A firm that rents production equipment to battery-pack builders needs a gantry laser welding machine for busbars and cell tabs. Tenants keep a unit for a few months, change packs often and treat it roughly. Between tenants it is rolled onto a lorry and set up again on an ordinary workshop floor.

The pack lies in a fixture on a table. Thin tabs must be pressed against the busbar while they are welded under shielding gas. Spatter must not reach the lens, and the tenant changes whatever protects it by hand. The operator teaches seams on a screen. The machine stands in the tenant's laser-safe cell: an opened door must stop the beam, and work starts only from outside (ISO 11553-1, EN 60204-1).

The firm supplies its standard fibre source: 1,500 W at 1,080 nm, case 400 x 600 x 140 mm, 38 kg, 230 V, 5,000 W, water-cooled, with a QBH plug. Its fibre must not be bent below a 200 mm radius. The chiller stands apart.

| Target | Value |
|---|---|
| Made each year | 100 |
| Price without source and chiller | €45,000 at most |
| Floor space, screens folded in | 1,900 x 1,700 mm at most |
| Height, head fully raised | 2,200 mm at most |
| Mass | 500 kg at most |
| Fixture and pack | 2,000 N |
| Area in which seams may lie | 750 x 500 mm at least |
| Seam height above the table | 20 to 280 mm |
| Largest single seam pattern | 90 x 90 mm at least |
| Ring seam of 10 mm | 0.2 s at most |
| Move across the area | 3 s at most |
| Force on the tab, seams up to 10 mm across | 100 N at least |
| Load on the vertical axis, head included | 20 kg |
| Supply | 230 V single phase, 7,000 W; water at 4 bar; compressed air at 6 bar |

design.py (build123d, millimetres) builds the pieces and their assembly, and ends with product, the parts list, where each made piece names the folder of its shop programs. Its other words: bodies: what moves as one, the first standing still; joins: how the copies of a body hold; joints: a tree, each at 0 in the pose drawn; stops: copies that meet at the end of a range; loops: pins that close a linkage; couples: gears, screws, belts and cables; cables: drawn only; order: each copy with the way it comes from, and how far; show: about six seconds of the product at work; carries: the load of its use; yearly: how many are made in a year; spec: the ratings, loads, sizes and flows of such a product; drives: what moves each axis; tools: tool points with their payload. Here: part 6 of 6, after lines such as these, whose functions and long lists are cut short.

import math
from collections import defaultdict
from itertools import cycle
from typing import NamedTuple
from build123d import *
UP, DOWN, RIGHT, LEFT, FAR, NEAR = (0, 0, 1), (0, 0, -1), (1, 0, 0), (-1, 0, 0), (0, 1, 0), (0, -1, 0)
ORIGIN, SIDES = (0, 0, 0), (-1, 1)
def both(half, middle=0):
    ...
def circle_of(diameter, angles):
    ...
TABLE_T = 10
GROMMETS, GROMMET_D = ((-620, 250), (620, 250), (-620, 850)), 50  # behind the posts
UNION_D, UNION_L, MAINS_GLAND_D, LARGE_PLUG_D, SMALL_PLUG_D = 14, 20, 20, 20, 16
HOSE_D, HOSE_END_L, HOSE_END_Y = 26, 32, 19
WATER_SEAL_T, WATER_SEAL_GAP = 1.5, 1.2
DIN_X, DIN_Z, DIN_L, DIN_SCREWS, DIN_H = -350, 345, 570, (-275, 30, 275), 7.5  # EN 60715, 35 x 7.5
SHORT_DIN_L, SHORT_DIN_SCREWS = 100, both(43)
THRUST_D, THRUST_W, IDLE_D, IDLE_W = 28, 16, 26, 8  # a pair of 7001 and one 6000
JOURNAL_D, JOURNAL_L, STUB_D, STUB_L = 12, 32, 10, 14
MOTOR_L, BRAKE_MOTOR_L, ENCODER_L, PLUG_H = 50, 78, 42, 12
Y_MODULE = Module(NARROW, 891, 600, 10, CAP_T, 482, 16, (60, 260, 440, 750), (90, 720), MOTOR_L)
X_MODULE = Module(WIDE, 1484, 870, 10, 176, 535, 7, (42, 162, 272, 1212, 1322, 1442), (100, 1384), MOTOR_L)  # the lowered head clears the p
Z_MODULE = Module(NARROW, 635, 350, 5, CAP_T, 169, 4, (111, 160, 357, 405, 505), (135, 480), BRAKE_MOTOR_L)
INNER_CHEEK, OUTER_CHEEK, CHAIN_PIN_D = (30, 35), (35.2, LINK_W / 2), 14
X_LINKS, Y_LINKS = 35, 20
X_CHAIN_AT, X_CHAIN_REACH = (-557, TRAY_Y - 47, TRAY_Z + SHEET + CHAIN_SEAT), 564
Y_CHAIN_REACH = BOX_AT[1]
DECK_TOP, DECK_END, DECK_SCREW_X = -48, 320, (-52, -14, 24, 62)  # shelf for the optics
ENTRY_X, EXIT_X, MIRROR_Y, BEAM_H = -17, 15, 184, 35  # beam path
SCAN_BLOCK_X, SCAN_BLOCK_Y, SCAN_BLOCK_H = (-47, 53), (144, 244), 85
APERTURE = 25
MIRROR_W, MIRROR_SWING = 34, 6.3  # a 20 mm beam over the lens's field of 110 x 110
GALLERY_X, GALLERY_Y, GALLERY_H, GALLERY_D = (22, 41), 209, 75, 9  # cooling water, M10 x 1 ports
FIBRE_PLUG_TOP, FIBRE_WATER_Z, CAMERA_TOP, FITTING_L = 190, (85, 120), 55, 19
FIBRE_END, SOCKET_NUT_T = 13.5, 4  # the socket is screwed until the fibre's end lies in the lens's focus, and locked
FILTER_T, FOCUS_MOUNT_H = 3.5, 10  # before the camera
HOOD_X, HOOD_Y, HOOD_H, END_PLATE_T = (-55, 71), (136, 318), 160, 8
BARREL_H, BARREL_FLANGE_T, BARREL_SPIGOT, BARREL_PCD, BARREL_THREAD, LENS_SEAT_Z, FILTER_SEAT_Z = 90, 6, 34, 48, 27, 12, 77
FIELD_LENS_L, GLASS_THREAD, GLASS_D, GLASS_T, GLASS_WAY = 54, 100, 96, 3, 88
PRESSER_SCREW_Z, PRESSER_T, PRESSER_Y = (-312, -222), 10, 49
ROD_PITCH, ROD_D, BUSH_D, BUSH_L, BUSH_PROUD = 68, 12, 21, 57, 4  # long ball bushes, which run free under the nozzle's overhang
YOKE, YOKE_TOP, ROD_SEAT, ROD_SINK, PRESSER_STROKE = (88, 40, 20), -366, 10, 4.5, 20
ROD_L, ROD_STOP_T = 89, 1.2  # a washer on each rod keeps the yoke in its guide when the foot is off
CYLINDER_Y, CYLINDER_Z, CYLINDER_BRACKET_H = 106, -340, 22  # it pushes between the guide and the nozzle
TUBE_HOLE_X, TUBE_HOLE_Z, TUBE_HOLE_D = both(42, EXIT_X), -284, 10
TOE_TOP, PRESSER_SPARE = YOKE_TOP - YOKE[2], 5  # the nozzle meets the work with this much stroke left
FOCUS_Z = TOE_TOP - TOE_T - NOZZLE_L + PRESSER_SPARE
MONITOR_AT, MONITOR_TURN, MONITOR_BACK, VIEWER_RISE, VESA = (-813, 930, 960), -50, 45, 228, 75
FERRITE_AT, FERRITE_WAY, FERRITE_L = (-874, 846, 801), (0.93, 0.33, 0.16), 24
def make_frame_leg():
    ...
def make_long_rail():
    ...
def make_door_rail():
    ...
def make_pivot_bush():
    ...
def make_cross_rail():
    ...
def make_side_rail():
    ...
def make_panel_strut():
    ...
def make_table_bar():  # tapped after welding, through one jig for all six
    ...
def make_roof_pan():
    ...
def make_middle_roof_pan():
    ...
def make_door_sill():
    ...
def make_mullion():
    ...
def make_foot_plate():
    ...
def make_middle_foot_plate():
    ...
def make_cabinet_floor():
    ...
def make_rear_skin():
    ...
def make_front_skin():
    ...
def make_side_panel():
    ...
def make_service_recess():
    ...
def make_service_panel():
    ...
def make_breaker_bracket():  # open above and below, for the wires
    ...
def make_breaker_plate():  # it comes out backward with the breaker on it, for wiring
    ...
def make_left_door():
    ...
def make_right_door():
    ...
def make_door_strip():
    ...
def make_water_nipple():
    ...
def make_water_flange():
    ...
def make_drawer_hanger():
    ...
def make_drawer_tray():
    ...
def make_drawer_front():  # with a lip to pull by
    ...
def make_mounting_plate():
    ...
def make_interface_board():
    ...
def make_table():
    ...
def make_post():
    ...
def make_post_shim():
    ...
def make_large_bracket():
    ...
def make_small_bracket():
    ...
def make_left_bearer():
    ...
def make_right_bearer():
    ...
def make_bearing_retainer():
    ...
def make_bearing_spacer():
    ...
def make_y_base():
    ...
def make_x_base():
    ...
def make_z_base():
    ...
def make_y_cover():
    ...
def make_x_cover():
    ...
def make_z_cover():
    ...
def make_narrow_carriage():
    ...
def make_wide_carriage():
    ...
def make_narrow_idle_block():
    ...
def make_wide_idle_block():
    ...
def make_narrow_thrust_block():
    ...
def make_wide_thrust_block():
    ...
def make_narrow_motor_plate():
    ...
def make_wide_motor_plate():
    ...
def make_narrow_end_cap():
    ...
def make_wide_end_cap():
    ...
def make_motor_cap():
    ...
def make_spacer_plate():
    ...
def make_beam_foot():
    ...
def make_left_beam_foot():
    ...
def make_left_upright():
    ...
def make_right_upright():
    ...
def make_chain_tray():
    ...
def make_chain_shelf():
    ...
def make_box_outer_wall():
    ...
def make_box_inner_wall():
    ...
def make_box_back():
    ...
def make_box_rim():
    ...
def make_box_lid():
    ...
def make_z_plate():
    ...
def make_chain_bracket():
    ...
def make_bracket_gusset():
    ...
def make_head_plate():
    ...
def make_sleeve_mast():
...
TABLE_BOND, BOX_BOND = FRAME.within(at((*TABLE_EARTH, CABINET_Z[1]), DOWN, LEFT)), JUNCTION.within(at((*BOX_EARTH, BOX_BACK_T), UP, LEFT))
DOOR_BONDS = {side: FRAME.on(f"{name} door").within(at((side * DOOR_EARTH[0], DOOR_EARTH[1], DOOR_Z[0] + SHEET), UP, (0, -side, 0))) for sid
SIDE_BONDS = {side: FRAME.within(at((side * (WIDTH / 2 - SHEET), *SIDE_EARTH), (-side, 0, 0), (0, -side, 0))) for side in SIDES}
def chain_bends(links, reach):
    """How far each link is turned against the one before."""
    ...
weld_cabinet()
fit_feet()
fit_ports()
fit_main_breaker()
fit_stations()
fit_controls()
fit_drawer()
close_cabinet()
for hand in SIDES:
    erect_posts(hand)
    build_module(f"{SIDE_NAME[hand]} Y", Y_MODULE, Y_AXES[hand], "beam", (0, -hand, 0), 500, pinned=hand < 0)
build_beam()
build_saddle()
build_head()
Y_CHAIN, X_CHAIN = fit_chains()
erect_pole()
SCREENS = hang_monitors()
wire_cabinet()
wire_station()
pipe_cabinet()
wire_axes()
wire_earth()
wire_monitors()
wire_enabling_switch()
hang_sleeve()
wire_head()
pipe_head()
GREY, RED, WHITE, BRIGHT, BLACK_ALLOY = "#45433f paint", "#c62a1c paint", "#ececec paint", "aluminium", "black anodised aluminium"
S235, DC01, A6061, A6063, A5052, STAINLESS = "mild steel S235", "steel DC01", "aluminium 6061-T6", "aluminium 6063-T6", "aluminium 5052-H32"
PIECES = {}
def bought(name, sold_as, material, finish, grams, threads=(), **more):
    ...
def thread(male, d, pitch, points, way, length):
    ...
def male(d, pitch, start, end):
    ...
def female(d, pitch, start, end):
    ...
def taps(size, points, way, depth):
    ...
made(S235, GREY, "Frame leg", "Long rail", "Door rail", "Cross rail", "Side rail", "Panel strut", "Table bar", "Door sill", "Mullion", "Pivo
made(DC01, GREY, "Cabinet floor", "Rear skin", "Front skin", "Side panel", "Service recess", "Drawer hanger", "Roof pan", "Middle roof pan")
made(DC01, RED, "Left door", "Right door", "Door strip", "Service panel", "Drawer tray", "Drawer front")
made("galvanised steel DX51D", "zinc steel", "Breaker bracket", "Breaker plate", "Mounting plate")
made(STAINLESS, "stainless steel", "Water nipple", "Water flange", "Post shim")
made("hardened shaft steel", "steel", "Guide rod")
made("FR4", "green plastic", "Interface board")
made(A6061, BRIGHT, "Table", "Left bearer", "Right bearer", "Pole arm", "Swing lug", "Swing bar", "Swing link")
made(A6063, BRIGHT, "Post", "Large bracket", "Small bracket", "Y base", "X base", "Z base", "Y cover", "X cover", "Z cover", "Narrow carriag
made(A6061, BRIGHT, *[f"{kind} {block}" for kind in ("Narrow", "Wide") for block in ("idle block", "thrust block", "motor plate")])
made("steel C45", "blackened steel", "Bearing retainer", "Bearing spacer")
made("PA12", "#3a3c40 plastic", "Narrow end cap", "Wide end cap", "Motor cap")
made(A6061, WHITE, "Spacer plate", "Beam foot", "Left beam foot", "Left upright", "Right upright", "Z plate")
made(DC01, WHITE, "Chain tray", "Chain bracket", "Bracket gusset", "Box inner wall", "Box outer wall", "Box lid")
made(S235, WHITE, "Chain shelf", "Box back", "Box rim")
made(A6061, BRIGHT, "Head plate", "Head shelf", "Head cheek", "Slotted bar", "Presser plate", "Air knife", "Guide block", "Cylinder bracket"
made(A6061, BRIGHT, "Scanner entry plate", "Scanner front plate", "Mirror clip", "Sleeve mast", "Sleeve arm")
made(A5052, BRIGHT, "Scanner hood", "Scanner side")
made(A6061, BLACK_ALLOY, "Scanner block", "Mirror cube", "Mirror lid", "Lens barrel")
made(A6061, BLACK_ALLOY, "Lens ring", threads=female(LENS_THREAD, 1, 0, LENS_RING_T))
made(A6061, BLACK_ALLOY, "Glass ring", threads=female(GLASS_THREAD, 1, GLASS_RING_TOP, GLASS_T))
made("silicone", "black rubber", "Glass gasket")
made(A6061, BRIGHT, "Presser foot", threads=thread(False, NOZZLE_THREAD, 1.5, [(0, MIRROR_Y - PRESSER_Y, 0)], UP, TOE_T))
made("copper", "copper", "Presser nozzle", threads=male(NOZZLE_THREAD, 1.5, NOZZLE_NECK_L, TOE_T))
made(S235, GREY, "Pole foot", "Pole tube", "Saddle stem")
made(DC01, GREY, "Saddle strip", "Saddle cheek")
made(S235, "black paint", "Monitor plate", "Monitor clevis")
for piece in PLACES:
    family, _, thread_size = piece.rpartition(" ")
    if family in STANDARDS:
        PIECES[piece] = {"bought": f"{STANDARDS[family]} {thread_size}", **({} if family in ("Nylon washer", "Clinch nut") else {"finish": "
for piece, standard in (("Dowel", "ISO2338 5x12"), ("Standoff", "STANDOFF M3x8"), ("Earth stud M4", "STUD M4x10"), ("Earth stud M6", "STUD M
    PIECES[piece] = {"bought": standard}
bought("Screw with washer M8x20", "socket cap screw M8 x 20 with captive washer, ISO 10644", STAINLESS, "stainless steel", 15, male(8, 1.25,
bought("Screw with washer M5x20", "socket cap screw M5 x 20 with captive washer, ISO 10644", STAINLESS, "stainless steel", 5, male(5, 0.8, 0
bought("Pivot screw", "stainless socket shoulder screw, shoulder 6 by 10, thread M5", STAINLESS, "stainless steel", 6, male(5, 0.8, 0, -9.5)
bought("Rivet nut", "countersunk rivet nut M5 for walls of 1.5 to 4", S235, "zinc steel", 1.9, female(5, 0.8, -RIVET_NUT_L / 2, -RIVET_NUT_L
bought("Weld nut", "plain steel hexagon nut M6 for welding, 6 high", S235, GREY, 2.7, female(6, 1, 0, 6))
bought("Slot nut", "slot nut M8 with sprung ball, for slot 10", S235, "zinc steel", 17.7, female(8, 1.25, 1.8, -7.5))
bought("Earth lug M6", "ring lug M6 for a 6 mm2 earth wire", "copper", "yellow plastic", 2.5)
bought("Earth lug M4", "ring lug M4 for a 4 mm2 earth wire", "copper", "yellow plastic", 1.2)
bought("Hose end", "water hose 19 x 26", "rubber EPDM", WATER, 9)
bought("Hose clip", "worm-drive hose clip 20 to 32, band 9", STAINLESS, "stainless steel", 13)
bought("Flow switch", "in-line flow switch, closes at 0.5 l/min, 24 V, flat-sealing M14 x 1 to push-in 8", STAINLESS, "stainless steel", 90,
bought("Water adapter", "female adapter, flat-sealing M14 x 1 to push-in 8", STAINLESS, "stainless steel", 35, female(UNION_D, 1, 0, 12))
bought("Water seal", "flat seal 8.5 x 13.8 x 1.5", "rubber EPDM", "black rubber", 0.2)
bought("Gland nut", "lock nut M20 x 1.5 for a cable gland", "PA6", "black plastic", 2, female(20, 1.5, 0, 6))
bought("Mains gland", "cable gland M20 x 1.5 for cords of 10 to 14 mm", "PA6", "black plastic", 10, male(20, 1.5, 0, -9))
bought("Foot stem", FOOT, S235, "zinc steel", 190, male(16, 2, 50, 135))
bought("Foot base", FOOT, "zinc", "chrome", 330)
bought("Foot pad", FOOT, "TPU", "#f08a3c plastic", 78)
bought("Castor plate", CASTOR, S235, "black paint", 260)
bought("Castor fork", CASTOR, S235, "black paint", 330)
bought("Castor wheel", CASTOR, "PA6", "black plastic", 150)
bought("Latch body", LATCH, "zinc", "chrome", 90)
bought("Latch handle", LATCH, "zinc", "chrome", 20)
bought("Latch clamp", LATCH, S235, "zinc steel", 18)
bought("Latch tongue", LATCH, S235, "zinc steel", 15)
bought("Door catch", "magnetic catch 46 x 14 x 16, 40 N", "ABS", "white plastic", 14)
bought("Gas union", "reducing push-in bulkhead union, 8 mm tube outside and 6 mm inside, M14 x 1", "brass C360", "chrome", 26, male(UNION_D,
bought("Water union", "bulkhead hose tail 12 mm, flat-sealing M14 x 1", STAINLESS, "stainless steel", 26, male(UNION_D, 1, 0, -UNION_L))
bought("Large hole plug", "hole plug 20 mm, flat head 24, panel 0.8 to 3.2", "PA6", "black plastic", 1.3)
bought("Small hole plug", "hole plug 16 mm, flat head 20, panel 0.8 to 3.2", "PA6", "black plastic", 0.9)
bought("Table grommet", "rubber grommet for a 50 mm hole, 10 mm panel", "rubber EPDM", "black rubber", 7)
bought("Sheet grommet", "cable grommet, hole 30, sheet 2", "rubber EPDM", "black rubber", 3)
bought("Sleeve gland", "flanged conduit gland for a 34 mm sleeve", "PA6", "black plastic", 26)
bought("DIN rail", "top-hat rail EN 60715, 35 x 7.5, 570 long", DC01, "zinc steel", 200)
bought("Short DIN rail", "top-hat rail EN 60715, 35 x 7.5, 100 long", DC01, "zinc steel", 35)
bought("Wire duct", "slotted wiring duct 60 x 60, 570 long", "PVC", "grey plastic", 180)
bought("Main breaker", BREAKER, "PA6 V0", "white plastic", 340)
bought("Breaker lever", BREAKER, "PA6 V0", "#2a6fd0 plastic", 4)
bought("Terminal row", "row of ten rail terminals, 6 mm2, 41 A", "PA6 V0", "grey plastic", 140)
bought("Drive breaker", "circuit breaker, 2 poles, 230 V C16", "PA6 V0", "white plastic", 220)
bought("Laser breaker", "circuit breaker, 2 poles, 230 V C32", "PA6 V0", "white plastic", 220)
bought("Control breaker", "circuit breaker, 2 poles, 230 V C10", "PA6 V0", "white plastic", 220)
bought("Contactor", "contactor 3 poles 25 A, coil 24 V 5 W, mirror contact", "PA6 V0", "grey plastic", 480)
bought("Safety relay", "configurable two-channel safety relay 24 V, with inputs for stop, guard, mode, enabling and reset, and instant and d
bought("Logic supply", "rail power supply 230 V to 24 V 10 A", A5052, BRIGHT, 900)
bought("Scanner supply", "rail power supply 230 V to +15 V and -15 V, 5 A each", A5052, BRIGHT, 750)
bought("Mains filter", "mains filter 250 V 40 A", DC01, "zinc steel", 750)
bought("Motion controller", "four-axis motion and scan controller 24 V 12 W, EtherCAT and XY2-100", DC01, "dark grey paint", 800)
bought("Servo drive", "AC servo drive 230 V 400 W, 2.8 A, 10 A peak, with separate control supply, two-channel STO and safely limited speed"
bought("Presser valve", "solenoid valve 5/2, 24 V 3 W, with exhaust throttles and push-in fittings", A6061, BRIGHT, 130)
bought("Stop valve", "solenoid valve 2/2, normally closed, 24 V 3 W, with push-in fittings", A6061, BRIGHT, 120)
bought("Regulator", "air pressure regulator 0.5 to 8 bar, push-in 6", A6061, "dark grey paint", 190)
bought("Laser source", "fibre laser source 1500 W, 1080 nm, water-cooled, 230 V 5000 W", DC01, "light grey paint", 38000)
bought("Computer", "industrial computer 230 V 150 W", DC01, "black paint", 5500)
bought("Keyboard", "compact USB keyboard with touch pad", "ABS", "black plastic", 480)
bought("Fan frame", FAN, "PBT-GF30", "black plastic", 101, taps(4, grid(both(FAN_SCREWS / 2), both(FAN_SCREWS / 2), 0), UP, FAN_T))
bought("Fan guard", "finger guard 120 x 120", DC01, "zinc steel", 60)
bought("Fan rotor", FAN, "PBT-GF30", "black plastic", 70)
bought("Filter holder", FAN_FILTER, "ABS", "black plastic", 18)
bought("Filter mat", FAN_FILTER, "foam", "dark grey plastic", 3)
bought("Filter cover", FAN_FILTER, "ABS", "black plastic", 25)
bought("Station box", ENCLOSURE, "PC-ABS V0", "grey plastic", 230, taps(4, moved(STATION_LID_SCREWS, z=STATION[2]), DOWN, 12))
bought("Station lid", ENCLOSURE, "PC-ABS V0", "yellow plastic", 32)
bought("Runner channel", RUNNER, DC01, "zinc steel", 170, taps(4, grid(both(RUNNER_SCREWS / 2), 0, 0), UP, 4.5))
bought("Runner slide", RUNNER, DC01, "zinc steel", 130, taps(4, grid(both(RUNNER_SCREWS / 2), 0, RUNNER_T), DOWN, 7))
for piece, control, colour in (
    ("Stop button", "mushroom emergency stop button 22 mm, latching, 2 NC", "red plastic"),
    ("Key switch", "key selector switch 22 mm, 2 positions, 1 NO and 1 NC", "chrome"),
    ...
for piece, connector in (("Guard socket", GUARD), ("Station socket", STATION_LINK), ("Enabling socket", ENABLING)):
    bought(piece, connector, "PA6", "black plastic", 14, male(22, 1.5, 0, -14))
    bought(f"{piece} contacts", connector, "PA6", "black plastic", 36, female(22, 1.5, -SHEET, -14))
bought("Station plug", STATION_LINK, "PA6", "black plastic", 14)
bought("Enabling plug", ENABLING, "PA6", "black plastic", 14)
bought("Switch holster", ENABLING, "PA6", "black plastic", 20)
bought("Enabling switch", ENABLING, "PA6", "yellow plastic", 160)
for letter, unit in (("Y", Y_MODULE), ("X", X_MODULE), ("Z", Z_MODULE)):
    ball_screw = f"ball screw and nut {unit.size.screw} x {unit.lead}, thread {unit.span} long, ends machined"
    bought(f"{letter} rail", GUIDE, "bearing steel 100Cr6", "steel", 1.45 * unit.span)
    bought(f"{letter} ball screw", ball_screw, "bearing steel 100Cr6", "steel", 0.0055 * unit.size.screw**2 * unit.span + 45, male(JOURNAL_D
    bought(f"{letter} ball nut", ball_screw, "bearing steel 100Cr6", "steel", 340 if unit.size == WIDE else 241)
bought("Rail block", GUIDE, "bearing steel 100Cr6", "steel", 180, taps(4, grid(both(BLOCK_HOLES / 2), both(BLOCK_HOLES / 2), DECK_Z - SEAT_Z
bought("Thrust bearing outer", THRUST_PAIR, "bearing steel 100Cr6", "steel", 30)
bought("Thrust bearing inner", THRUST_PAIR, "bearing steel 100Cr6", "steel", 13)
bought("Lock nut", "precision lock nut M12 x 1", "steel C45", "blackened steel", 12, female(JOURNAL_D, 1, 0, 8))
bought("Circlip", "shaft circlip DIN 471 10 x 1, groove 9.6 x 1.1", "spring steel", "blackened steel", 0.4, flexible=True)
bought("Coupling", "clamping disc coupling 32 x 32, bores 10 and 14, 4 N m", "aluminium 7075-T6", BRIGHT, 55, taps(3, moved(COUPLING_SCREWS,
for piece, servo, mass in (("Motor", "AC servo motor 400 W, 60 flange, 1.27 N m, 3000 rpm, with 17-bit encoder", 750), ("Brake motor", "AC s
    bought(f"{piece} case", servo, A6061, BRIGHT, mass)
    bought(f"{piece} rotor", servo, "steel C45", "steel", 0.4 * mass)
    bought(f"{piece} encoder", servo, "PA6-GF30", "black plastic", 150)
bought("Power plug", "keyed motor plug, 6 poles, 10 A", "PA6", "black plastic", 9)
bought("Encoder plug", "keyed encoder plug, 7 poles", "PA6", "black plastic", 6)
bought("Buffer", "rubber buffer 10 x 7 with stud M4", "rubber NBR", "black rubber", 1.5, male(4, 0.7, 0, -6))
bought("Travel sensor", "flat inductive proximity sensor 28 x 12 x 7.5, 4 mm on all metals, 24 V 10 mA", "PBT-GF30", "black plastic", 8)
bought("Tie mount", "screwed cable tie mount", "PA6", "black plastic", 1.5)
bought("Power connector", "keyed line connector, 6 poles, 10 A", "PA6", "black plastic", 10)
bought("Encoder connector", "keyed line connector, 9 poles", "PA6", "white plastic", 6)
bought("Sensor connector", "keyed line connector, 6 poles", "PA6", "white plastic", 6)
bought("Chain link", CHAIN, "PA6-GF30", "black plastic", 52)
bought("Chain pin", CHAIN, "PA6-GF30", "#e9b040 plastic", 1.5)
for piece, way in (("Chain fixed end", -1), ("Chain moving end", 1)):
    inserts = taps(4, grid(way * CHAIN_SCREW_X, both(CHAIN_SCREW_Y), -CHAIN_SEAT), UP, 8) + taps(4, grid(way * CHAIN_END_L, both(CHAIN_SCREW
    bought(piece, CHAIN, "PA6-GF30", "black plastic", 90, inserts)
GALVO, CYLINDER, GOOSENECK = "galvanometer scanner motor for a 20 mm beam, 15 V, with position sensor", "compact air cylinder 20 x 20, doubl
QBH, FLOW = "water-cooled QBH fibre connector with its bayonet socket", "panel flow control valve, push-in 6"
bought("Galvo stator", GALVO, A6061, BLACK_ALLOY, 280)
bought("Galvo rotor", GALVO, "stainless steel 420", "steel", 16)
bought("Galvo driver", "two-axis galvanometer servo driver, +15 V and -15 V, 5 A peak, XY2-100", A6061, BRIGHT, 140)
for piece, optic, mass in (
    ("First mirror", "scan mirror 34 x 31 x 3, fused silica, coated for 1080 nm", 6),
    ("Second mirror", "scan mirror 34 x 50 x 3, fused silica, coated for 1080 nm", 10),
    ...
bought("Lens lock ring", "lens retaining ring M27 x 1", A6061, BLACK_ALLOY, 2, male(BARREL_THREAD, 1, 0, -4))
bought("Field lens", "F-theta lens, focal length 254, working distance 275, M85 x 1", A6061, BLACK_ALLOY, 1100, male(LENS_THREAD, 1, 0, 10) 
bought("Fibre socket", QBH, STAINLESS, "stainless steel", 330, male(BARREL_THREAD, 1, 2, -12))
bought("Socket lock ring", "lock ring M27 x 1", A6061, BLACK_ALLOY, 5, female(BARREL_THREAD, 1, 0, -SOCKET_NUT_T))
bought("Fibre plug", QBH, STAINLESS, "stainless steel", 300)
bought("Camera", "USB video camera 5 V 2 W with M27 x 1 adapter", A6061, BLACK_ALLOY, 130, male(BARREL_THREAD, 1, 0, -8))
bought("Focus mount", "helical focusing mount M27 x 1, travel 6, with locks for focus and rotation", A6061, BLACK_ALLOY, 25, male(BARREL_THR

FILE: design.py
bought("Spot lamp", "white LED spot 15 V 0.5 W, beam 40 degrees, stud M8", A6061, BLACK_ALLOY, 9, male(8, 1.25, 0, -10))
bought("Dust plug", "rubber dust plug for a 25 mm bore", "silicone", "black rubber", 3)
bought("Scanner connector", "circular connector M16, 12 poles, socket with plug", "zinc", "chrome", 45, male(16, 1.5, 0, -END_PLATE_T))
bought("Water fitting", "push-in fitting M10 x 1 for 8 mm tube, with seal and inner hexagon", STAINLESS, "stainless steel", 14, male(10, 1, 0, -5))
bought("Air fitting", "push-in fitting M5 for 6 mm tube", "brass C360", "chrome", 7, male(5, 0.8, 0, -5))
bought("Port plug", "screw plug M10 x 1 with seal", STAINLESS, "stainless steel", 6, male(10, 1, 0, -5))
bought("Guide bush", "linear ball bush 12 x 21 x 57, long, 657 N", "bearing steel 100Cr6", "steel", 80)
bought("Rod stop washer", "wide washer 5.3 x 15 x 1.2, ISO 7093", STAINLESS, "stainless steel", 1.5)
bought("Tube grommet", "rubber grommet for a 10 mm hole, 10 mm panel", "rubber EPDM", "black rubber", 1)
bought("Cylinder body", CYLINDER, A6063, BRIGHT, 140, taps(5, cylinder_screws(0), UP, 10))
bought("Cylinder rod", CYLINDER, STAINLESS, "steel", 42, taps(6, [(0, 0, TOE_TOP - CYLINDER_Z)], UP, 12))
bought("Presser switch", CYLINDER, "PA6", "black plastic", 1)
bought("Gooseneck", GOOSENECK, STAINLESS, "grey plastic", 95, thread(True, 10, 1, [ORIGIN], RIGHT, 12))
bought("Gas nozzle", GOOSENECK, A6061, BRIGHT, 55)
bought("Gas cock", "three-way mini ball cock, push-in 6 twice and M10 x 1", "brass C360", "chrome", 55, female(10, 1, 0, 9))
bought("Flow valve", FLOW, "PBT-GF30", "black plastic", 22, male(10, 1, 0, 6))
bought("Flow knob", FLOW, "PA6", "#2a6fd0 plastic", 3, female(10, 1, 0, 6))
bought("Monitor", "monitor 19 inch, 24 V 20 W, VESA 75", "ABS", "black plastic", 2400, taps(4, vesa_screws(-MONITOR_BACK, 0), FAR, 8))
bought("Camera monitor", "video monitor 8 inch, 24 V 8 W, VESA 75", "ABS", "black plastic", 650, taps(4, vesa_screws(-MONITOR_BACK, 0), FAR, 8))
bought("Screen plug", "VGA plug", "PVC", "#2a3fb0 plastic", 20)
bought("Video plug", "BNC video plug", "PVC", "#e0a020 plastic", 10)
bought("Ferrite", "ferrite sleeve 12 x 24 on the VGA lead", "PVC", "black plastic", 9)


def copies(name, part):
    return [place * part for place in PLACES[name]]


def travel(start, end, seconds):
    count = math.ceil(max(abs(b - a) for a, b in zip(start, end)) / SHOW_STEP)
    for k in range(1, count + 1):
        move = dict(zip("XYZ", numbers(a + (b - a) * k / count for a, b in zip(start, end))))
        for axis, links, reach in (("X", X_LINKS, X_CHAIN_REACH), ("Y", Y_LINKS, Y_CHAIN_REACH)):
            bends = zip(chain_bends(links, reach), chain_bends(links, reach + move[axis] * (-1 if axis == "X" else 1)))
            move.update({f"{axis} chain {n}": round(b - a, 4) for n, (a, b) in enumerate(bends, 1)})
        yield {"move": move, "seconds": round(seconds / count, 3), "steady": True}


def weld():
    """The presser holds the joint while the mirrors draw a ring."""
    yield {"move": {"presser": PRESSER_SPARE}, "seconds": 0.25}
    yield {"light": True, "seconds": 0.05}
    for first, second in circle_of(2 * SEAM_SWING, range(0, 361, 60)):
        yield {"move": {"first mirror": round(first, 2), "second mirror": round(second, 2)}, "seconds": 0.05, "steady": True}
    yield {"light": False, "seconds": 0.05}
    yield {"move": {"presser": PRESSER_STROKE, "first mirror": 0, "second mirror": 0}, "seconds": 0.25}


SHOW_STEP, SEAM_SWING, FIRST_SEAM, LIFTED, SECOND_SEAM = 10, 0.5, (200, -340, -150), (-40, -170, 30), (-300, 0, -150)
SHOW = [{"move": {"presser": PRESSER_STROKE}, "seconds": 0.25}, *travel(ORIGIN, FIRST_SEAM, 1.2), *weld(), *travel(FIRST_SEAM, LIFTED, 0.9), *travel(LIFTED, SECOND_SEAM, 0.9), *weld(), *travel(SECOND_SEAM, ORIGIN, 1.1)]

if __name__ == "__main__":
    assembly = Compound(children=[
        *copies("Long rail", make_long_rail()),  # Long rail
        *copies("Cross rail", make_cross_rail()),  # Cross rail
        *copies("Frame leg", make_frame_leg()),  # Frame leg
        *copies("Side rail", make_side_rail()),  # Side rail
        *copies("Cabinet floor", make_cabinet_floor()),  # Cabinet floor
        *copies("Clinch nut M4", make_clinch_nut(4)),  # Clinch nut M4
        *copies("Earth stud M6", make_ring(0, 6, (0, 16))),  # Earth stud M6
        *copies("Door rail", make_door_rail()),  # Door rail
        *copies("Panel strut", make_panel_strut()),  # Panel strut
        *copies("Roof pan", make_roof_pan()),  # Roof pan
        *copies("Middle roof pan", make_middle_roof_pan()),  # Middle roof pan
        *copies("Table bar", make_table_bar()),  # Table bar
        *copies("Foot plate", make_foot_plate()),  # Foot plate
        *copies("Middle foot plate", make_middle_foot_plate()),  # Middle foot plate
        *copies("Pivot bush", make_pivot_bush()),  # Pivot bush
        *copies("Door sill", make_door_sill()),  # Door sill
        *copies("Mullion", make_mullion()),  # Mullion
        *copies("Drawer hanger", make_drawer_hanger()),  # Drawer hanger
        *copies("Rear skin", make_rear_skin()),  # Rear skin
        *copies("Service recess", make_service_recess()),  # Service recess
        *copies("Front skin", make_front_skin()),  # Front skin
        *copies("Rivet nut", make_rivet_nut()),  # Rivet nut
        *copies("Earth lug M6", make_earth_lug(6)),  # Earth lug M6
        *copies("Nut M6", make_nut(6, 10, 5.2)),  # Nut M6
        *copies("Castor plate", make_castor_plate()),  # Castor plate
        *copies("Castor fork", make_castor_fork()),  # Castor fork
        *copies("Castor wheel", make_castor_wheel()),  # Castor wheel
        *copies("Hexagon bolt M8x12", make_hexagon_bolt()),  # Hexagon bolt M8x12
        *copies("Foot stem", make_foot_stem()),  # Foot stem
        *copies("Foot base", make_foot_base()),  # Foot base
        *copies("Foot pad", make_foot_pad()),  # Foot pad
        *copies("Thin nut M16", make_nut(16, 24, 8)),  # Thin nut M16
        *copies("Service panel", make_service_panel()),  # Service panel
        *copies("Gas union", make_gas_union()),  # Gas union
        *copies("Thin nut M14x1", make_nut(14, 21, 7)),  # Thin nut M14x1
        *copies("Large hole plug", make_hole_plug(LARGE_PLUG_D)),  # Large hole plug
        *copies("Small hole plug", make_hole_plug(SMALL_PLUG_D)),  # Small hole plug
        *copies("Mains gland", make_mains_gland()),  # Mains gland
        *copies("Gland nut", make_nut(20, 26, 6)),  # Gland nut
        *copies("Button screw M4x8", make_button_screw(4, 8)),  # Button screw M4x8
        *copies("Water union", make_water_union()),  # Water union
        *copies("Water seal", make_ring(8.5, UNION_D - 0.2, (0, WATER_SEAL_T))),  # Water seal
        *copies("Flow switch", make_water_socket("Flow switch", 24)),  # Flow switch
        *copies("Water adapter", make_water_socket("Water adapter", 19)),  # Water adapter
        *copies("Water flange", make_water_flange()),  # Water flange
        *copies("Water nipple", make_water_nipple()),  # Water nipple
        *copies("Cap screw M5x8", make_cap_screw(5, 8)),  # Cap screw M5x8
        *copies("Breaker bracket", make_breaker_bracket()),  # Breaker bracket
        *copies("Breaker plate", make_breaker_plate()),  # Breaker plate
        *copies("Short DIN rail", make_din_rail(SHORT_DIN_L, SHORT_DIN_SCREWS)),  # Short DIN rail
        *copies("Main breaker", make_main_breaker()),  # Main breaker
        *copies("Breaker lever", make_breaker_lever()),  # Breaker lever
        *copies("Button screw M4x6", make_button_screw(4, 6)),  # Button screw M4x6
        *copies("Stop button", make_operator("mushroom")),  # Stop button
        *copies("Stop button contacts", make_contact_block()),  # Stop button contacts
        *copies("Key switch", make_operator("key")),  # Key switch
        *copies("Key switch contacts", make_contact_block()),  # Key switch contacts
        *copies("Reset button", make_operator("flush")),  # Reset button
        *copies("Reset button contacts", make_contact_block()),  # Reset button contacts
        *copies("Start button", make_operator("flush")),  # Start button
        *copies("Start button contacts", make_contact_block()),  # Start button contacts
        *copies("Emission lamp", make_operator("flush")),  # Emission lamp
        *copies("Emission lamp contacts", make_contact_block()),  # Emission lamp contacts
        *copies("Guard socket", make_operator("socket")),  # Guard socket
        *copies("Guard socket contacts", make_contact_block()),  # Guard socket contacts
        *copies("Station socket", make_operator("socket")),  # Station socket
        *copies("Station socket contacts", make_contact_block()),  # Station socket contacts
        *copies("Station plug", make_station_plug()),  # Station plug
        *copies("Station box", make_station_box()),  # Station box
        *copies("Station lid", make_station_lid()),  # Station lid
        *copies("Enabling socket", make_operator("socket")),  # Enabling socket
        *copies("Enabling socket contacts", make_contact_block()),  # Enabling socket contacts
        *copies("Enabling plug", make_station_plug()),  # Enabling plug
        *copies("Switch holster", make_switch_holster()),  # Switch holster
        *copies("Enabling switch", make_enabling_switch()),  # Enabling switch
        *copies("Mounting plate", make_mounting_plate()),  # Mounting plate
        *copies("Standoff", make_ring(3, 4.2, (0, 8))),  # Standoff
        *copies("Clinch nut M3", make_clinch_nut(3)),  # Clinch nut M3
        *copies("DIN rail", make_din_rail(DIN_L, DIN_SCREWS)),  # DIN rail
        *copies("Terminal row", make_din_unit("Terminal row")),  # Terminal row
        *copies("Contactor", make_din_unit("Contactor")),  # Contactor
        *copies("Drive breaker", make_din_unit("Drive breaker")),  # Drive breaker
        *copies("Laser breaker", make_din_unit("Laser breaker")),  # Laser breaker
        *copies("Control breaker", make_din_unit("Control breaker")),  # Control breaker
        *copies("Safety relay", make_din_unit("Safety relay")),  # Safety relay
        *copies("Logic supply", make_din_unit("Logic supply")),  # Logic supply
        *copies("Scanner supply", make_din_unit("Scanner supply")),  # Scanner supply
        *copies("Wire duct", make_wire_duct()),  # Wire duct
        *copies("Mains filter", make_shelf_unit("Mains filter")),  # Mains filter
        *copies("Motion controller", make_shelf_unit("Motion controller")),  # Motion controller
        *copies("Servo drive", make_shelf_unit("Servo drive")),  # Servo drive
        *copies("Interface board", make_interface_board()),  # Interface board
        *copies("Button screw M3x8", make_button_screw(3, 8)),  # Button screw M3x8
        *copies("Presser valve", make_valve(both(18))),  # Presser valve
        *copies("Stop valve", make_valve(-18)),  # Stop valve
        *copies("Cap screw M3x25", make_cap_screw(3, 25)),  # Cap screw M3x25
        *copies("Regulator", make_regulator()),  # Regulator
        *copies("Button screw M5x16", make_button_screw(5, 16)),  # Button screw M5x16
        *copies("Laser source", make_laser_source()),  # Laser source
        *copies("Computer", make_computer()),  # Computer
        *copies("Hose end", make_ring(19, HOSE_D, (0, HOSE_END_L))),  # Hose end
        *copies("Hose clip", make_hose_clip()),  # Hose clip
        *copies("Runner channel", make_runner_channel()),  # Runner channel
        *copies("Runner slide", make_runner_slide()),  # Runner slide
        *copies("Drawer tray", make_drawer_tray()),  # Drawer tray
        *copies("Drawer front", make_drawer_front()),  # Drawer front
        *copies("Keyboard", make_keyboard()),  # Keyboard
        *copies("Side panel", make_side_panel()),  # Side panel
        *copies("Earth stud M4", make_ring(0, 4, (0, 10))),  # Earth stud M4
        *copies("Earth lug M4", make_earth_lug(4)),  # Earth lug M4
        *copies("Nut M4", make_nut(4, 7, 3.2)),  # Nut M4
        *copies("Fan frame", make_fan_frame()),  # Fan frame
        *copies("Fan rotor", make_fan_rotor()),  # Fan rotor
        *copies("Filter holder", make_filter_holder()),  # Filter holder
        *copies("Filter mat", make_filter_mat()),  # Filter mat
        *copies("Filter cover", make_filter_cover()),  # Filter cover
        *copies("Button screw M4x10", make_button_screw(4, 10)),  # Button screw M4x10
        *copies("Fan guard", make_fan_guard()),  # Fan guard
        *copies("Door catch", make_door_catch()),  # Door catch
        *copies("Nylon washer M6", make_ring(6.4, 12, (0, 1.6))),  # Nylon washer M6
        *copies("Left door", make_left_door()),  # Left door
        *copies("Door strip", make_door_strip()),  # Door strip
        *copies("Right door", make_right_door()),  # Right door
        *copies("Pivot screw", make_pivot_screw()),  # Pivot screw
        *copies("Latch body", make_latch_body()),  # Latch body
        *copies("Latch handle", make_latch_handle()),  # Latch handle
        *copies("Latch clamp", make_latch_clamp()),  # Latch clamp
        *copies("Latch tongue", make_latch_tongue()),  # Latch tongue
        *copies("Table", make_table()),  # Table
        *copies("Countersunk screw M6x16", make_countersunk_screw(6, 16)),  # Countersunk screw M6x16
        *copies("Table grommet", make_plate_grommet(GROMMET_D, 8, TABLE_T)),  # Table grommet
        *copies("Sleeve gland", make_sleeve_gland()),  # Sleeve gland
        *copies("Cap screw M5x16", make_cap_screw(5, 16)),  # Cap screw M5x16
        *copies("Post", make_post()),  # Post
        *copies("Post shim", make_post_shim()),  # Post shim
        *copies("Slot nut", make_slot_nut()),  # Slot nut
        *copies("Large bracket", make_large_bracket()),  # Large bracket
        *copies("Screw with washer M8x20", make_cap_screw(8, 20, washer=1.6)),  # Screw with washer M8x20
        *copies("Left bearer", make_left_bearer()),  # Left bearer
        *copies("Cap screw M8x30", make_cap_screw(8, 30)),  # Cap screw M8x30
        *copies("Small bracket", make_small_bracket()),  # Small bracket
        *copies("Tie mount", make_tie_mount()),  # Tie mount
        *copies("Y base", make_y_base()),  # Y base
        *copies("Y rail", make_rail(Y_MODULE)),  # Y rail
        *copies("Cap screw M4x16", make_cap_screw(4, 16)),  # Cap screw M4x16
        *copies("Rail block", make_rail_block()),  # Rail block
        *copies("Travel sensor", make_sensor()),  # Travel sensor
        *copies("Cap screw M3x8", make_cap_screw(3, 8)),  # Cap screw M3x8
        *copies("Narrow carriage", make_narrow_carriage()),  # Narrow carriage
        *copies("Dowel", make_dowel()),  # Dowel
        *copies("Buffer", make_buffer()),  # Buffer
        *copies("Y ball screw", make_ball_screw(Y_MODULE)),  # Y ball screw
        *copies("Y ball nut", make_ball_nut(Y_MODULE.size)),  # Y ball nut
        *copies("Cap screw M5x20", make_cap_screw(5, 20)),  # Cap screw M5x20
        *copies("Narrow thrust block", make_narrow_thrust_block()),  # Narrow thrust block
        *copies("Cap screw M6x50", make_cap_screw(6, 50)),  # Cap screw M6x50
        *copies("Thrust bearing outer", make_outer_ring(17, THRUST_D, THRUST_W)),  # Thrust bearing outer
        *copies("Thrust bearing inner", make_ring(JOURNAL_D, 17, (0, THRUST_W))),  # Thrust bearing inner
        *copies("Bearing retainer", make_bearing_retainer()),  # Bearing retainer
        *copies("Cap screw M4x12", make_cap_screw(4, 12)),  # Cap screw M4x12
        *copies("Bearing spacer", make_bearing_spacer()),  # Bearing spacer
        *copies("Lock nut", make_nut(JOURNAL_D, 19, 8)),  # Lock nut
        *copies("Narrow idle block", make_narrow_idle_block()),  # Narrow idle block
        *copies("Idle bearing outer", make_outer_ring(15.1, IDLE_D, IDLE_W)),  # Idle bearing outer
        *copies("Idle bearing inner", make_ring(STUB_D, 15.1, (0, IDLE_W))),  # Idle bearing inner
        *copies("Circlip", make_circlip()),  # Circlip
        *copies("Coupling", make_coupling()),  # Coupling
        *copies("Narrow motor plate", make_narrow_motor_plate()),  # Narrow motor plate
        *copies("Motor case", make_motor_case(MOTOR_L)),  # Motor case
        *copies("Motor encoder", make_motor_encoder()),  # Motor encoder
        *copies("Motor rotor", make_motor_rotor(MOTOR_L)),  # Motor rotor
        *copies("Cap screw M3x12", make_cap_screw(3, 12)),  # Cap screw M3x12
        *copies("Narrow end cap", make_narrow_end_cap()),  # Narrow end cap
        *copies("Button screw M3x16", make_button_screw(3, 16)),  # Button screw M3x16
        *copies("Motor cap", make_motor_cap()),  # Motor cap
        *copies("Power plug", make_motor_plug(26)),  # Power plug
        *copies("Encoder plug", make_motor_plug(16)),  # Encoder plug
        *copies("Y cover", make_y_cover()),  # Y cover
        *copies("Right bearer", make_right_bearer()),  # Right bearer
        *copies("Spacer plate", make_spacer_plate()),  # Spacer plate
        *copies("Cap screw M6x16", make_cap_screw(6, 16)),  # Cap screw M6x16
        *copies("Left upright", make_left_upright()),  # Left upright
        *copies("Left beam foot", make_left_beam_foot()),  # Left beam foot
        *copies("Beam foot", make_beam_foot()),  # Beam foot
        *copies("Cap screw M8x20", make_cap_screw(8, 20)),  # Cap screw M8x20
        *copies("Button screw M6x25", make_button_screw(6, 25)),  # Button screw M6x25
        *copies("Right upright", make_right_upright()),  # Right upright
        *copies("X base", make_x_base()),  # X base
        *copies("X rail", make_rail(X_MODULE)),  # X rail
        *copies("Wide carriage", make_wide_carriage()),  # Wide carriage
        *copies("X ball screw", make_ball_screw(X_MODULE)),  # X ball screw
        *copies("X ball nut", make_ball_nut(X_MODULE.size)),  # X ball nut
        *copies("Cap screw M6x20", make_cap_screw(6, 20)),  # Cap screw M6x20
        *copies("Wide thrust block", make_wide_thrust_block()),  # Wide thrust block
        *copies("Wide idle block", make_wide_idle_block()),  # Wide idle block
        *copies("Wide motor plate", make_wide_motor_plate()),  # Wide motor plate
        *copies("Wide end cap", make_wide_end_cap()),  # Wide end cap
        *copies("X cover", make_x_cover()),  # X cover
        *copies("Chain tray", make_chain_tray()),  # Chain tray
        *copies("Button screw M5x10", make_button_screw(5, 10)),  # Button screw M5x10
        *copies("Box back", make_box_back()),  # Box back
        *copies("Box inner wall", make_box_inner_wall()),  # Box inner wall
        *copies("Box outer wall", make_box_outer_wall()),  # Box outer wall
        *copies("Box rim", make_box_rim()),  # Box rim
        *copies("Button screw M5x12", make_button_screw(5, 12)),  # Button screw M5x12
        *copies("Z plate", make_z_plate()),  # Z plate
        *copies("Cap screw M6x25", make_cap_screw(6, 25)),  # Cap screw M6x25
        *copies("Z base", make_z_base()),  # Z base
        *copies("Z rail", make_rail(Z_MODULE)),  # Z rail
        *copies("Z ball screw", make_ball_screw(Z_MODULE)),  # Z ball screw
        *copies("Z ball nut", make_ball_nut(Z_MODULE.size)),  # Z ball nut
        *copies("Brake motor case", make_motor_case(BRAKE_MOTOR_L)),  # Brake motor case
        *copies("Brake motor encoder", make_motor_encoder()),  # Brake motor encoder
        *copies("Brake motor rotor", make_motor_rotor(BRAKE_MOTOR_L)),  # Brake motor rotor
        *copies("Z cover", make_z_cover()),  # Z cover
        *copies("Chain bracket", make_chain_bracket()),  # Chain bracket
        *copies("Bracket gusset", make_bracket_gusset()),  # Bracket gusset
        *copies("Sheet grommet", make_sheet_grommet()),  # Sheet grommet
        *copies("Power connector", make_line_connector(22, 32, both(5.5))),  # Power connector
        *copies("Encoder connector", make_line_connector(16, 26)),  # Encoder connector
        *copies("Sensor connector", make_line_connector(16, 26)),  # Sensor connector
        *copies("Head plate", make_head_plate()),  # Head plate
        *copies("Head shelf", make_head_shelf()),  # Head shelf
        *copies("Head cheek", make_head_cheek()),  # Head cheek
        *copies("Slotted bar", make_slotted_bar()),  # Slotted bar
        *copies("Flow valve", make_flow_valve()),  # Flow valve
        *copies("Flow knob", make_flow_knob()),  # Flow knob
        *copies("Sleeve mast", make_sleeve_mast()),  # Sleeve mast
        *copies("Cap screw M6x30", make_cap_screw(6, 30)),  # Cap screw M6x30
        *copies("Scanner block", make_scanner_block()),  # Scanner block
        *copies("Water fitting", make_fitting(10, 14, 8.2)),  # Water fitting
        *copies("Port plug", make_port_plug()),  # Port plug
        *copies("Galvo stator", make_galvo_stator()),  # Galvo stator
        *copies("Galvo rotor", make_galvo_rotor()),  # Galvo rotor
        *copies("Mirror clip", make_mirror_clip()),  # Mirror clip
        *copies("First mirror", make_scan_mirror(MIRROR_W, 31)),  # First mirror
        *copies("Set screw M3x4", make_set_screw(3, 4)),  # Set screw M3x4
        *copies("Second mirror", make_scan_mirror(MIRROR_W, 50)),  # Second mirror
        *copies("Galvo driver", make_galvo_driver()),  # Galvo driver
        *copies("Scanner entry plate", make_scanner_entry_plate()),  # Scanner entry plate
        *copies("Scanner front plate", make_scanner_front_plate()),  # Scanner front plate
        *copies("Scanner side", make_scanner_side()),  # Scanner side
        *copies("Scanner hood", make_scanner_hood()),  # Scanner hood
        *copies("Mirror cube", make_mirror_cube()),  # Mirror cube
        *copies("Mirror lid", make_mirror_lid()),  # Mirror lid
        *copies("Dichroic mirror", make_fold_mirror()),  # Dichroic mirror
        *copies("Lens barrel", make_lens_barrel()),  # Lens barrel
        *copies("Collimating lens", make_small_lens()),  # Collimating lens
        *copies("Lens lock ring", make_ring(23, BARREL_THREAD, (-4, 0))),  # Lens lock ring
        *copies("Fibre socket", make_fibre_socket()),  # Fibre socket

        *copies("Socket lock ring", make_ring(BARREL_THREAD, 38, (-SOCKET_NUT_T, 0))),  # Socket lock ring
        *copies("Fibre plug", make_fibre_plug()),  # Fibre plug
        *copies("Camera mirror", make_fold_mirror()),  # Camera mirror
        *copies("Camera lens", make_small_lens()),  # Camera lens
        *copies("Blocking glass", make_ring(0, APERTURE, (0, FILTER_T))),  # Blocking glass
        *copies("Focus mount", make_focus_mount()),  # Focus mount
        *copies("Camera", make_camera()),  # Camera
        *copies("Dust plug", make_dust_plug()),  # Dust plug
        *copies("Scanner connector", make_scanner_connector()),  # Scanner connector
        *copies("Lens ring", make_lens_ring()),  # Lens ring
        *copies("Field lens", make_field_lens()),  # Field lens
        *copies("Glass gasket", make_glass_gasket()),  # Glass gasket
        *copies("Cover glass", make_ring(0, GLASS_D, (0, GLASS_T))),  # Cover glass
        *copies("Glass ring", make_glass_ring()),  # Glass ring
        *copies("Spot lamp", make_spot_lamp()),  # Spot lamp
        *copies("Presser plate", make_presser_plate()),  # Presser plate
        *copies("Guide block", make_guide_block()),  # Guide block
        *copies("Guide bush", make_ring(ROD_D + 0.02, BUSH_D - 0.03, (0, BUSH_L))),  # Guide bush
        *copies("Cap screw M5x40", make_cap_screw(5, 40)),  # Cap screw M5x40
        *copies("Cylinder body", make_cylinder_body()),  # Cylinder body
        *copies("Cylinder rod", make_cylinder_rod()),  # Cylinder rod
        *copies("Presser switch", make_presser_switch()),  # Presser switch
        *copies("Cylinder bracket", make_cylinder_bracket()),  # Cylinder bracket
        *copies("Cap screw M5x25", make_cap_screw(5, 25)),  # Cap screw M5x25
        *copies("Button screw M6x20", make_button_screw(6, 20)),  # Button screw M6x20
        *copies("Presser yoke", make_presser_yoke()),  # Presser yoke
        *copies("Guide rod", make_guide_rod()),  # Guide rod
        *copies("Rod stop washer", make_ring(5.3, 15, (0, ROD_STOP_T))),  # Rod stop washer
        *copies("Presser foot", make_presser_foot()),  # Presser foot
        *copies("Presser nozzle", make_presser_nozzle()),  # Presser nozzle
        *copies("Set screw M6x5", make_set_screw(6, 5)),  # Set screw M6x5
        *copies("Tube grommet", make_plate_grommet(TUBE_HOLE_D, 2, PRESSER_T)),  # Tube grommet
        *copies("Air knife", make_air_knife()),  # Air knife
        *copies("Cap screw M4x20", make_cap_screw(4, 20)),  # Cap screw M4x20
        *copies("Air fitting", make_fitting(5, 10, 6.2)),  # Air fitting
        *copies("Screw with washer M5x20", make_cap_screw(5, 20, washer=1)),  # Screw with washer M5x20
        *copies("Gooseneck", make_gooseneck()),  # Gooseneck
        *copies("Gas nozzle", make_gas_nozzle()),  # Gas nozzle
        *copies("Gas cock", make_gas_cock()),  # Gas cock
        *copies("Sleeve arm", make_sleeve_arm()),  # Sleeve arm
        *copies("Chain shelf", make_chain_shelf()),  # Chain shelf
        *copies("Chain fixed end", make_chain_end(-1)),  # Chain fixed end
        *copies("Chain link", make_chain_link()),  # Chain link
        *copies("Chain pin", make_ring(0, CHAIN_PIN_D, (0, 9.3))),  # Chain pin
        *copies("Chain moving end", make_chain_end(1)),  # Chain moving end
        *copies("Box lid", make_box_lid()),  # Box lid
        *copies("Button screw M3x6", make_button_screw(3, 6)),  # Button screw M3x6
        *copies("Pole arm", make_pole_arm()),  # Pole arm
        *copies("Countersunk screw M6x20", make_countersunk_screw(6, 20)),  # Countersunk screw M6x20
        *copies("Pole foot", make_pole_foot()),  # Pole foot
        *copies("Pole tube", make_pole_tube()),  # Pole tube
        *copies("Weld nut", make_nut(6, 10, 6)),  # Weld nut
        *copies("Saddle strip", make_saddle_strip()),  # Saddle strip
        *copies("Saddle cheek", make_saddle_cheek()),  # Saddle cheek
        *copies("Saddle stem", make_saddle_stem()),  # Saddle stem
        *copies("Swing lug", make_swing_lug()),  # Swing lug
        *copies("Swing bar", make_swing_bar()),  # Swing bar
        *copies("Cap screw M8x90", make_cap_screw(8, 90)),  # Cap screw M8x90
        *copies("Stop nut M8", make_stop_nut()),  # Stop nut M8
        *copies("Swing link", make_swing_link()),  # Swing link
        *copies("Monitor plate", make_monitor_plate()),  # Monitor plate
        *copies("Monitor clevis", make_monitor_clevis()),  # Monitor clevis
        *copies("Monitor", make_monitor()),  # Monitor
        *copies("Button screw M4x12", make_button_screw(4, 12)),  # Button screw M4x12
        *copies("Camera monitor", make_camera_monitor()),  # Camera monitor
        *copies("Cap screw M8x50", make_cap_screw(8, 50)),  # Cap screw M8x50
        *copies("Screen plug", make_video_plug(30)),  # Screen plug
        *copies("Video plug", make_video_plug(12)),  # Video plug
        *copies("Ferrite", make_ring(5.2, 12, (0, FERRITE_L))),  # Ferrite
    ])

product = {
    "name": "Gantry galvanometer laser welding robot",
    "yearly": 100,
    "pieces": PIECES,
    "bodies": dict(BODIES),
    "joins": JOINS,
    "joints": JOINTS,
    "stops": STOPS,
    "loops": LOOPS,
    "couples": COUPLES,
    "drives": DRIVES,
    "tools": [{"on": "Head shelf-1", "at": numbers(HEAD.point((EXIT_X, MIRROR_Y, FOCUS_Z))), "payload_kg": 20}],
    # 230 V, 40 A: cord, main breaker, filter, terminal row, and three branch breakers: C32 for the laser source (22 A), C10 for the
    #   computer, both supplies and the drives' control supply, C16 and two contactors in series for the drives' power stages.
    #   Power, control supply and both STO channels are looped from drive to drive.
    # Earth: cord, terminal row, and from there mounting plate, frame, service panel, table, chain shelf and junction box; doors and
    #   sides from the frame's stud; chain tray and chain bracket from the box's; motors, source and computer by their power leads.
    # Motors: each drive (10 A peak) feeds its motor (2.8 A, 8.4 A peak) by a power lead of 0.75 mm2 and reads it by an encoder lead:
    #   the Y motors through the table, X by the Y chain and the junction box, Z by both chains and the line connectors.
    # 24 V, 10 A from the logic supply: safety relay, motion controller, monitors and interface board (fuse 2 A). The board switches the
    #   Z brake (0.3 A, two cores of the Z power lead), the presser, knife and gas valves (0.13 A each) and the laser enable, feeds
    #   both fans (0.17 A each, always on) and passes the twelve travel sensors (one lead a module; X and Z meet in the junction box)
    #   to the controller. Start button, both emission lamps, the head's flow switch and the presser's reed switch go to the controller.
    #   Z is jogged down only with the presser out: the reed switch stops it with 12 of the presser's stroke left.
    # +15 V and -15 V, 5 A from the scanner supply, with XY2-100 from the controller: sleeve, scanner connector, galvo driver,
    #   one lead to each galvanometer's coil and position sensor, and two cores to each spot lamp. The computer feeds and reads the camera.
    # Beam and gantry are open, so the machine stands in a cell. The cell's door switch (guard socket), the key, both stop buttons
    #   (2 NC each), the enabling switch and reset go to the safety relay. Reset, start, one stop button and one lamp are in the remote station outside the
    #   cell (station socket, 12 poles): the operator loads, walks out, shuts the door, resets and starts.
    #   Door open: the laser interlock opens at once; the drives brake, and STO and the board's outputs drop 0.3 s later.
    #     Drives and encoders stay alive, so the axes keep their reference.
    #   Stop button: the same, and both contactors drop with STO.
    #   Key at set-up: the door may stand open for teaching at the keyboard, with the laser interlock open and speed safely limited.
    #     The slides then move only while the enabling switch is held; let go or squeezed hard, it stops the drives as the door does.
    "cables": CABLES,
    "order": ORDER,
    "show": SHOW,
    "carries": [{"on": ["Table-1"], "newtons": 2000}],
    "spec": {
        "grams": 430000,
        "volts": 230,
        "watts": 7000,
        "flows": [{"of": "water", "bar": 4, "bore": 4, **{end: numbers(HEAD.point((x, SCAN_BLOCK_Y[0] - FITTING_L + 2, DECK_TOP + GALLERY_H))) for end, x in zip(("in", "out"), GALLERY_X)}}],
    },
}
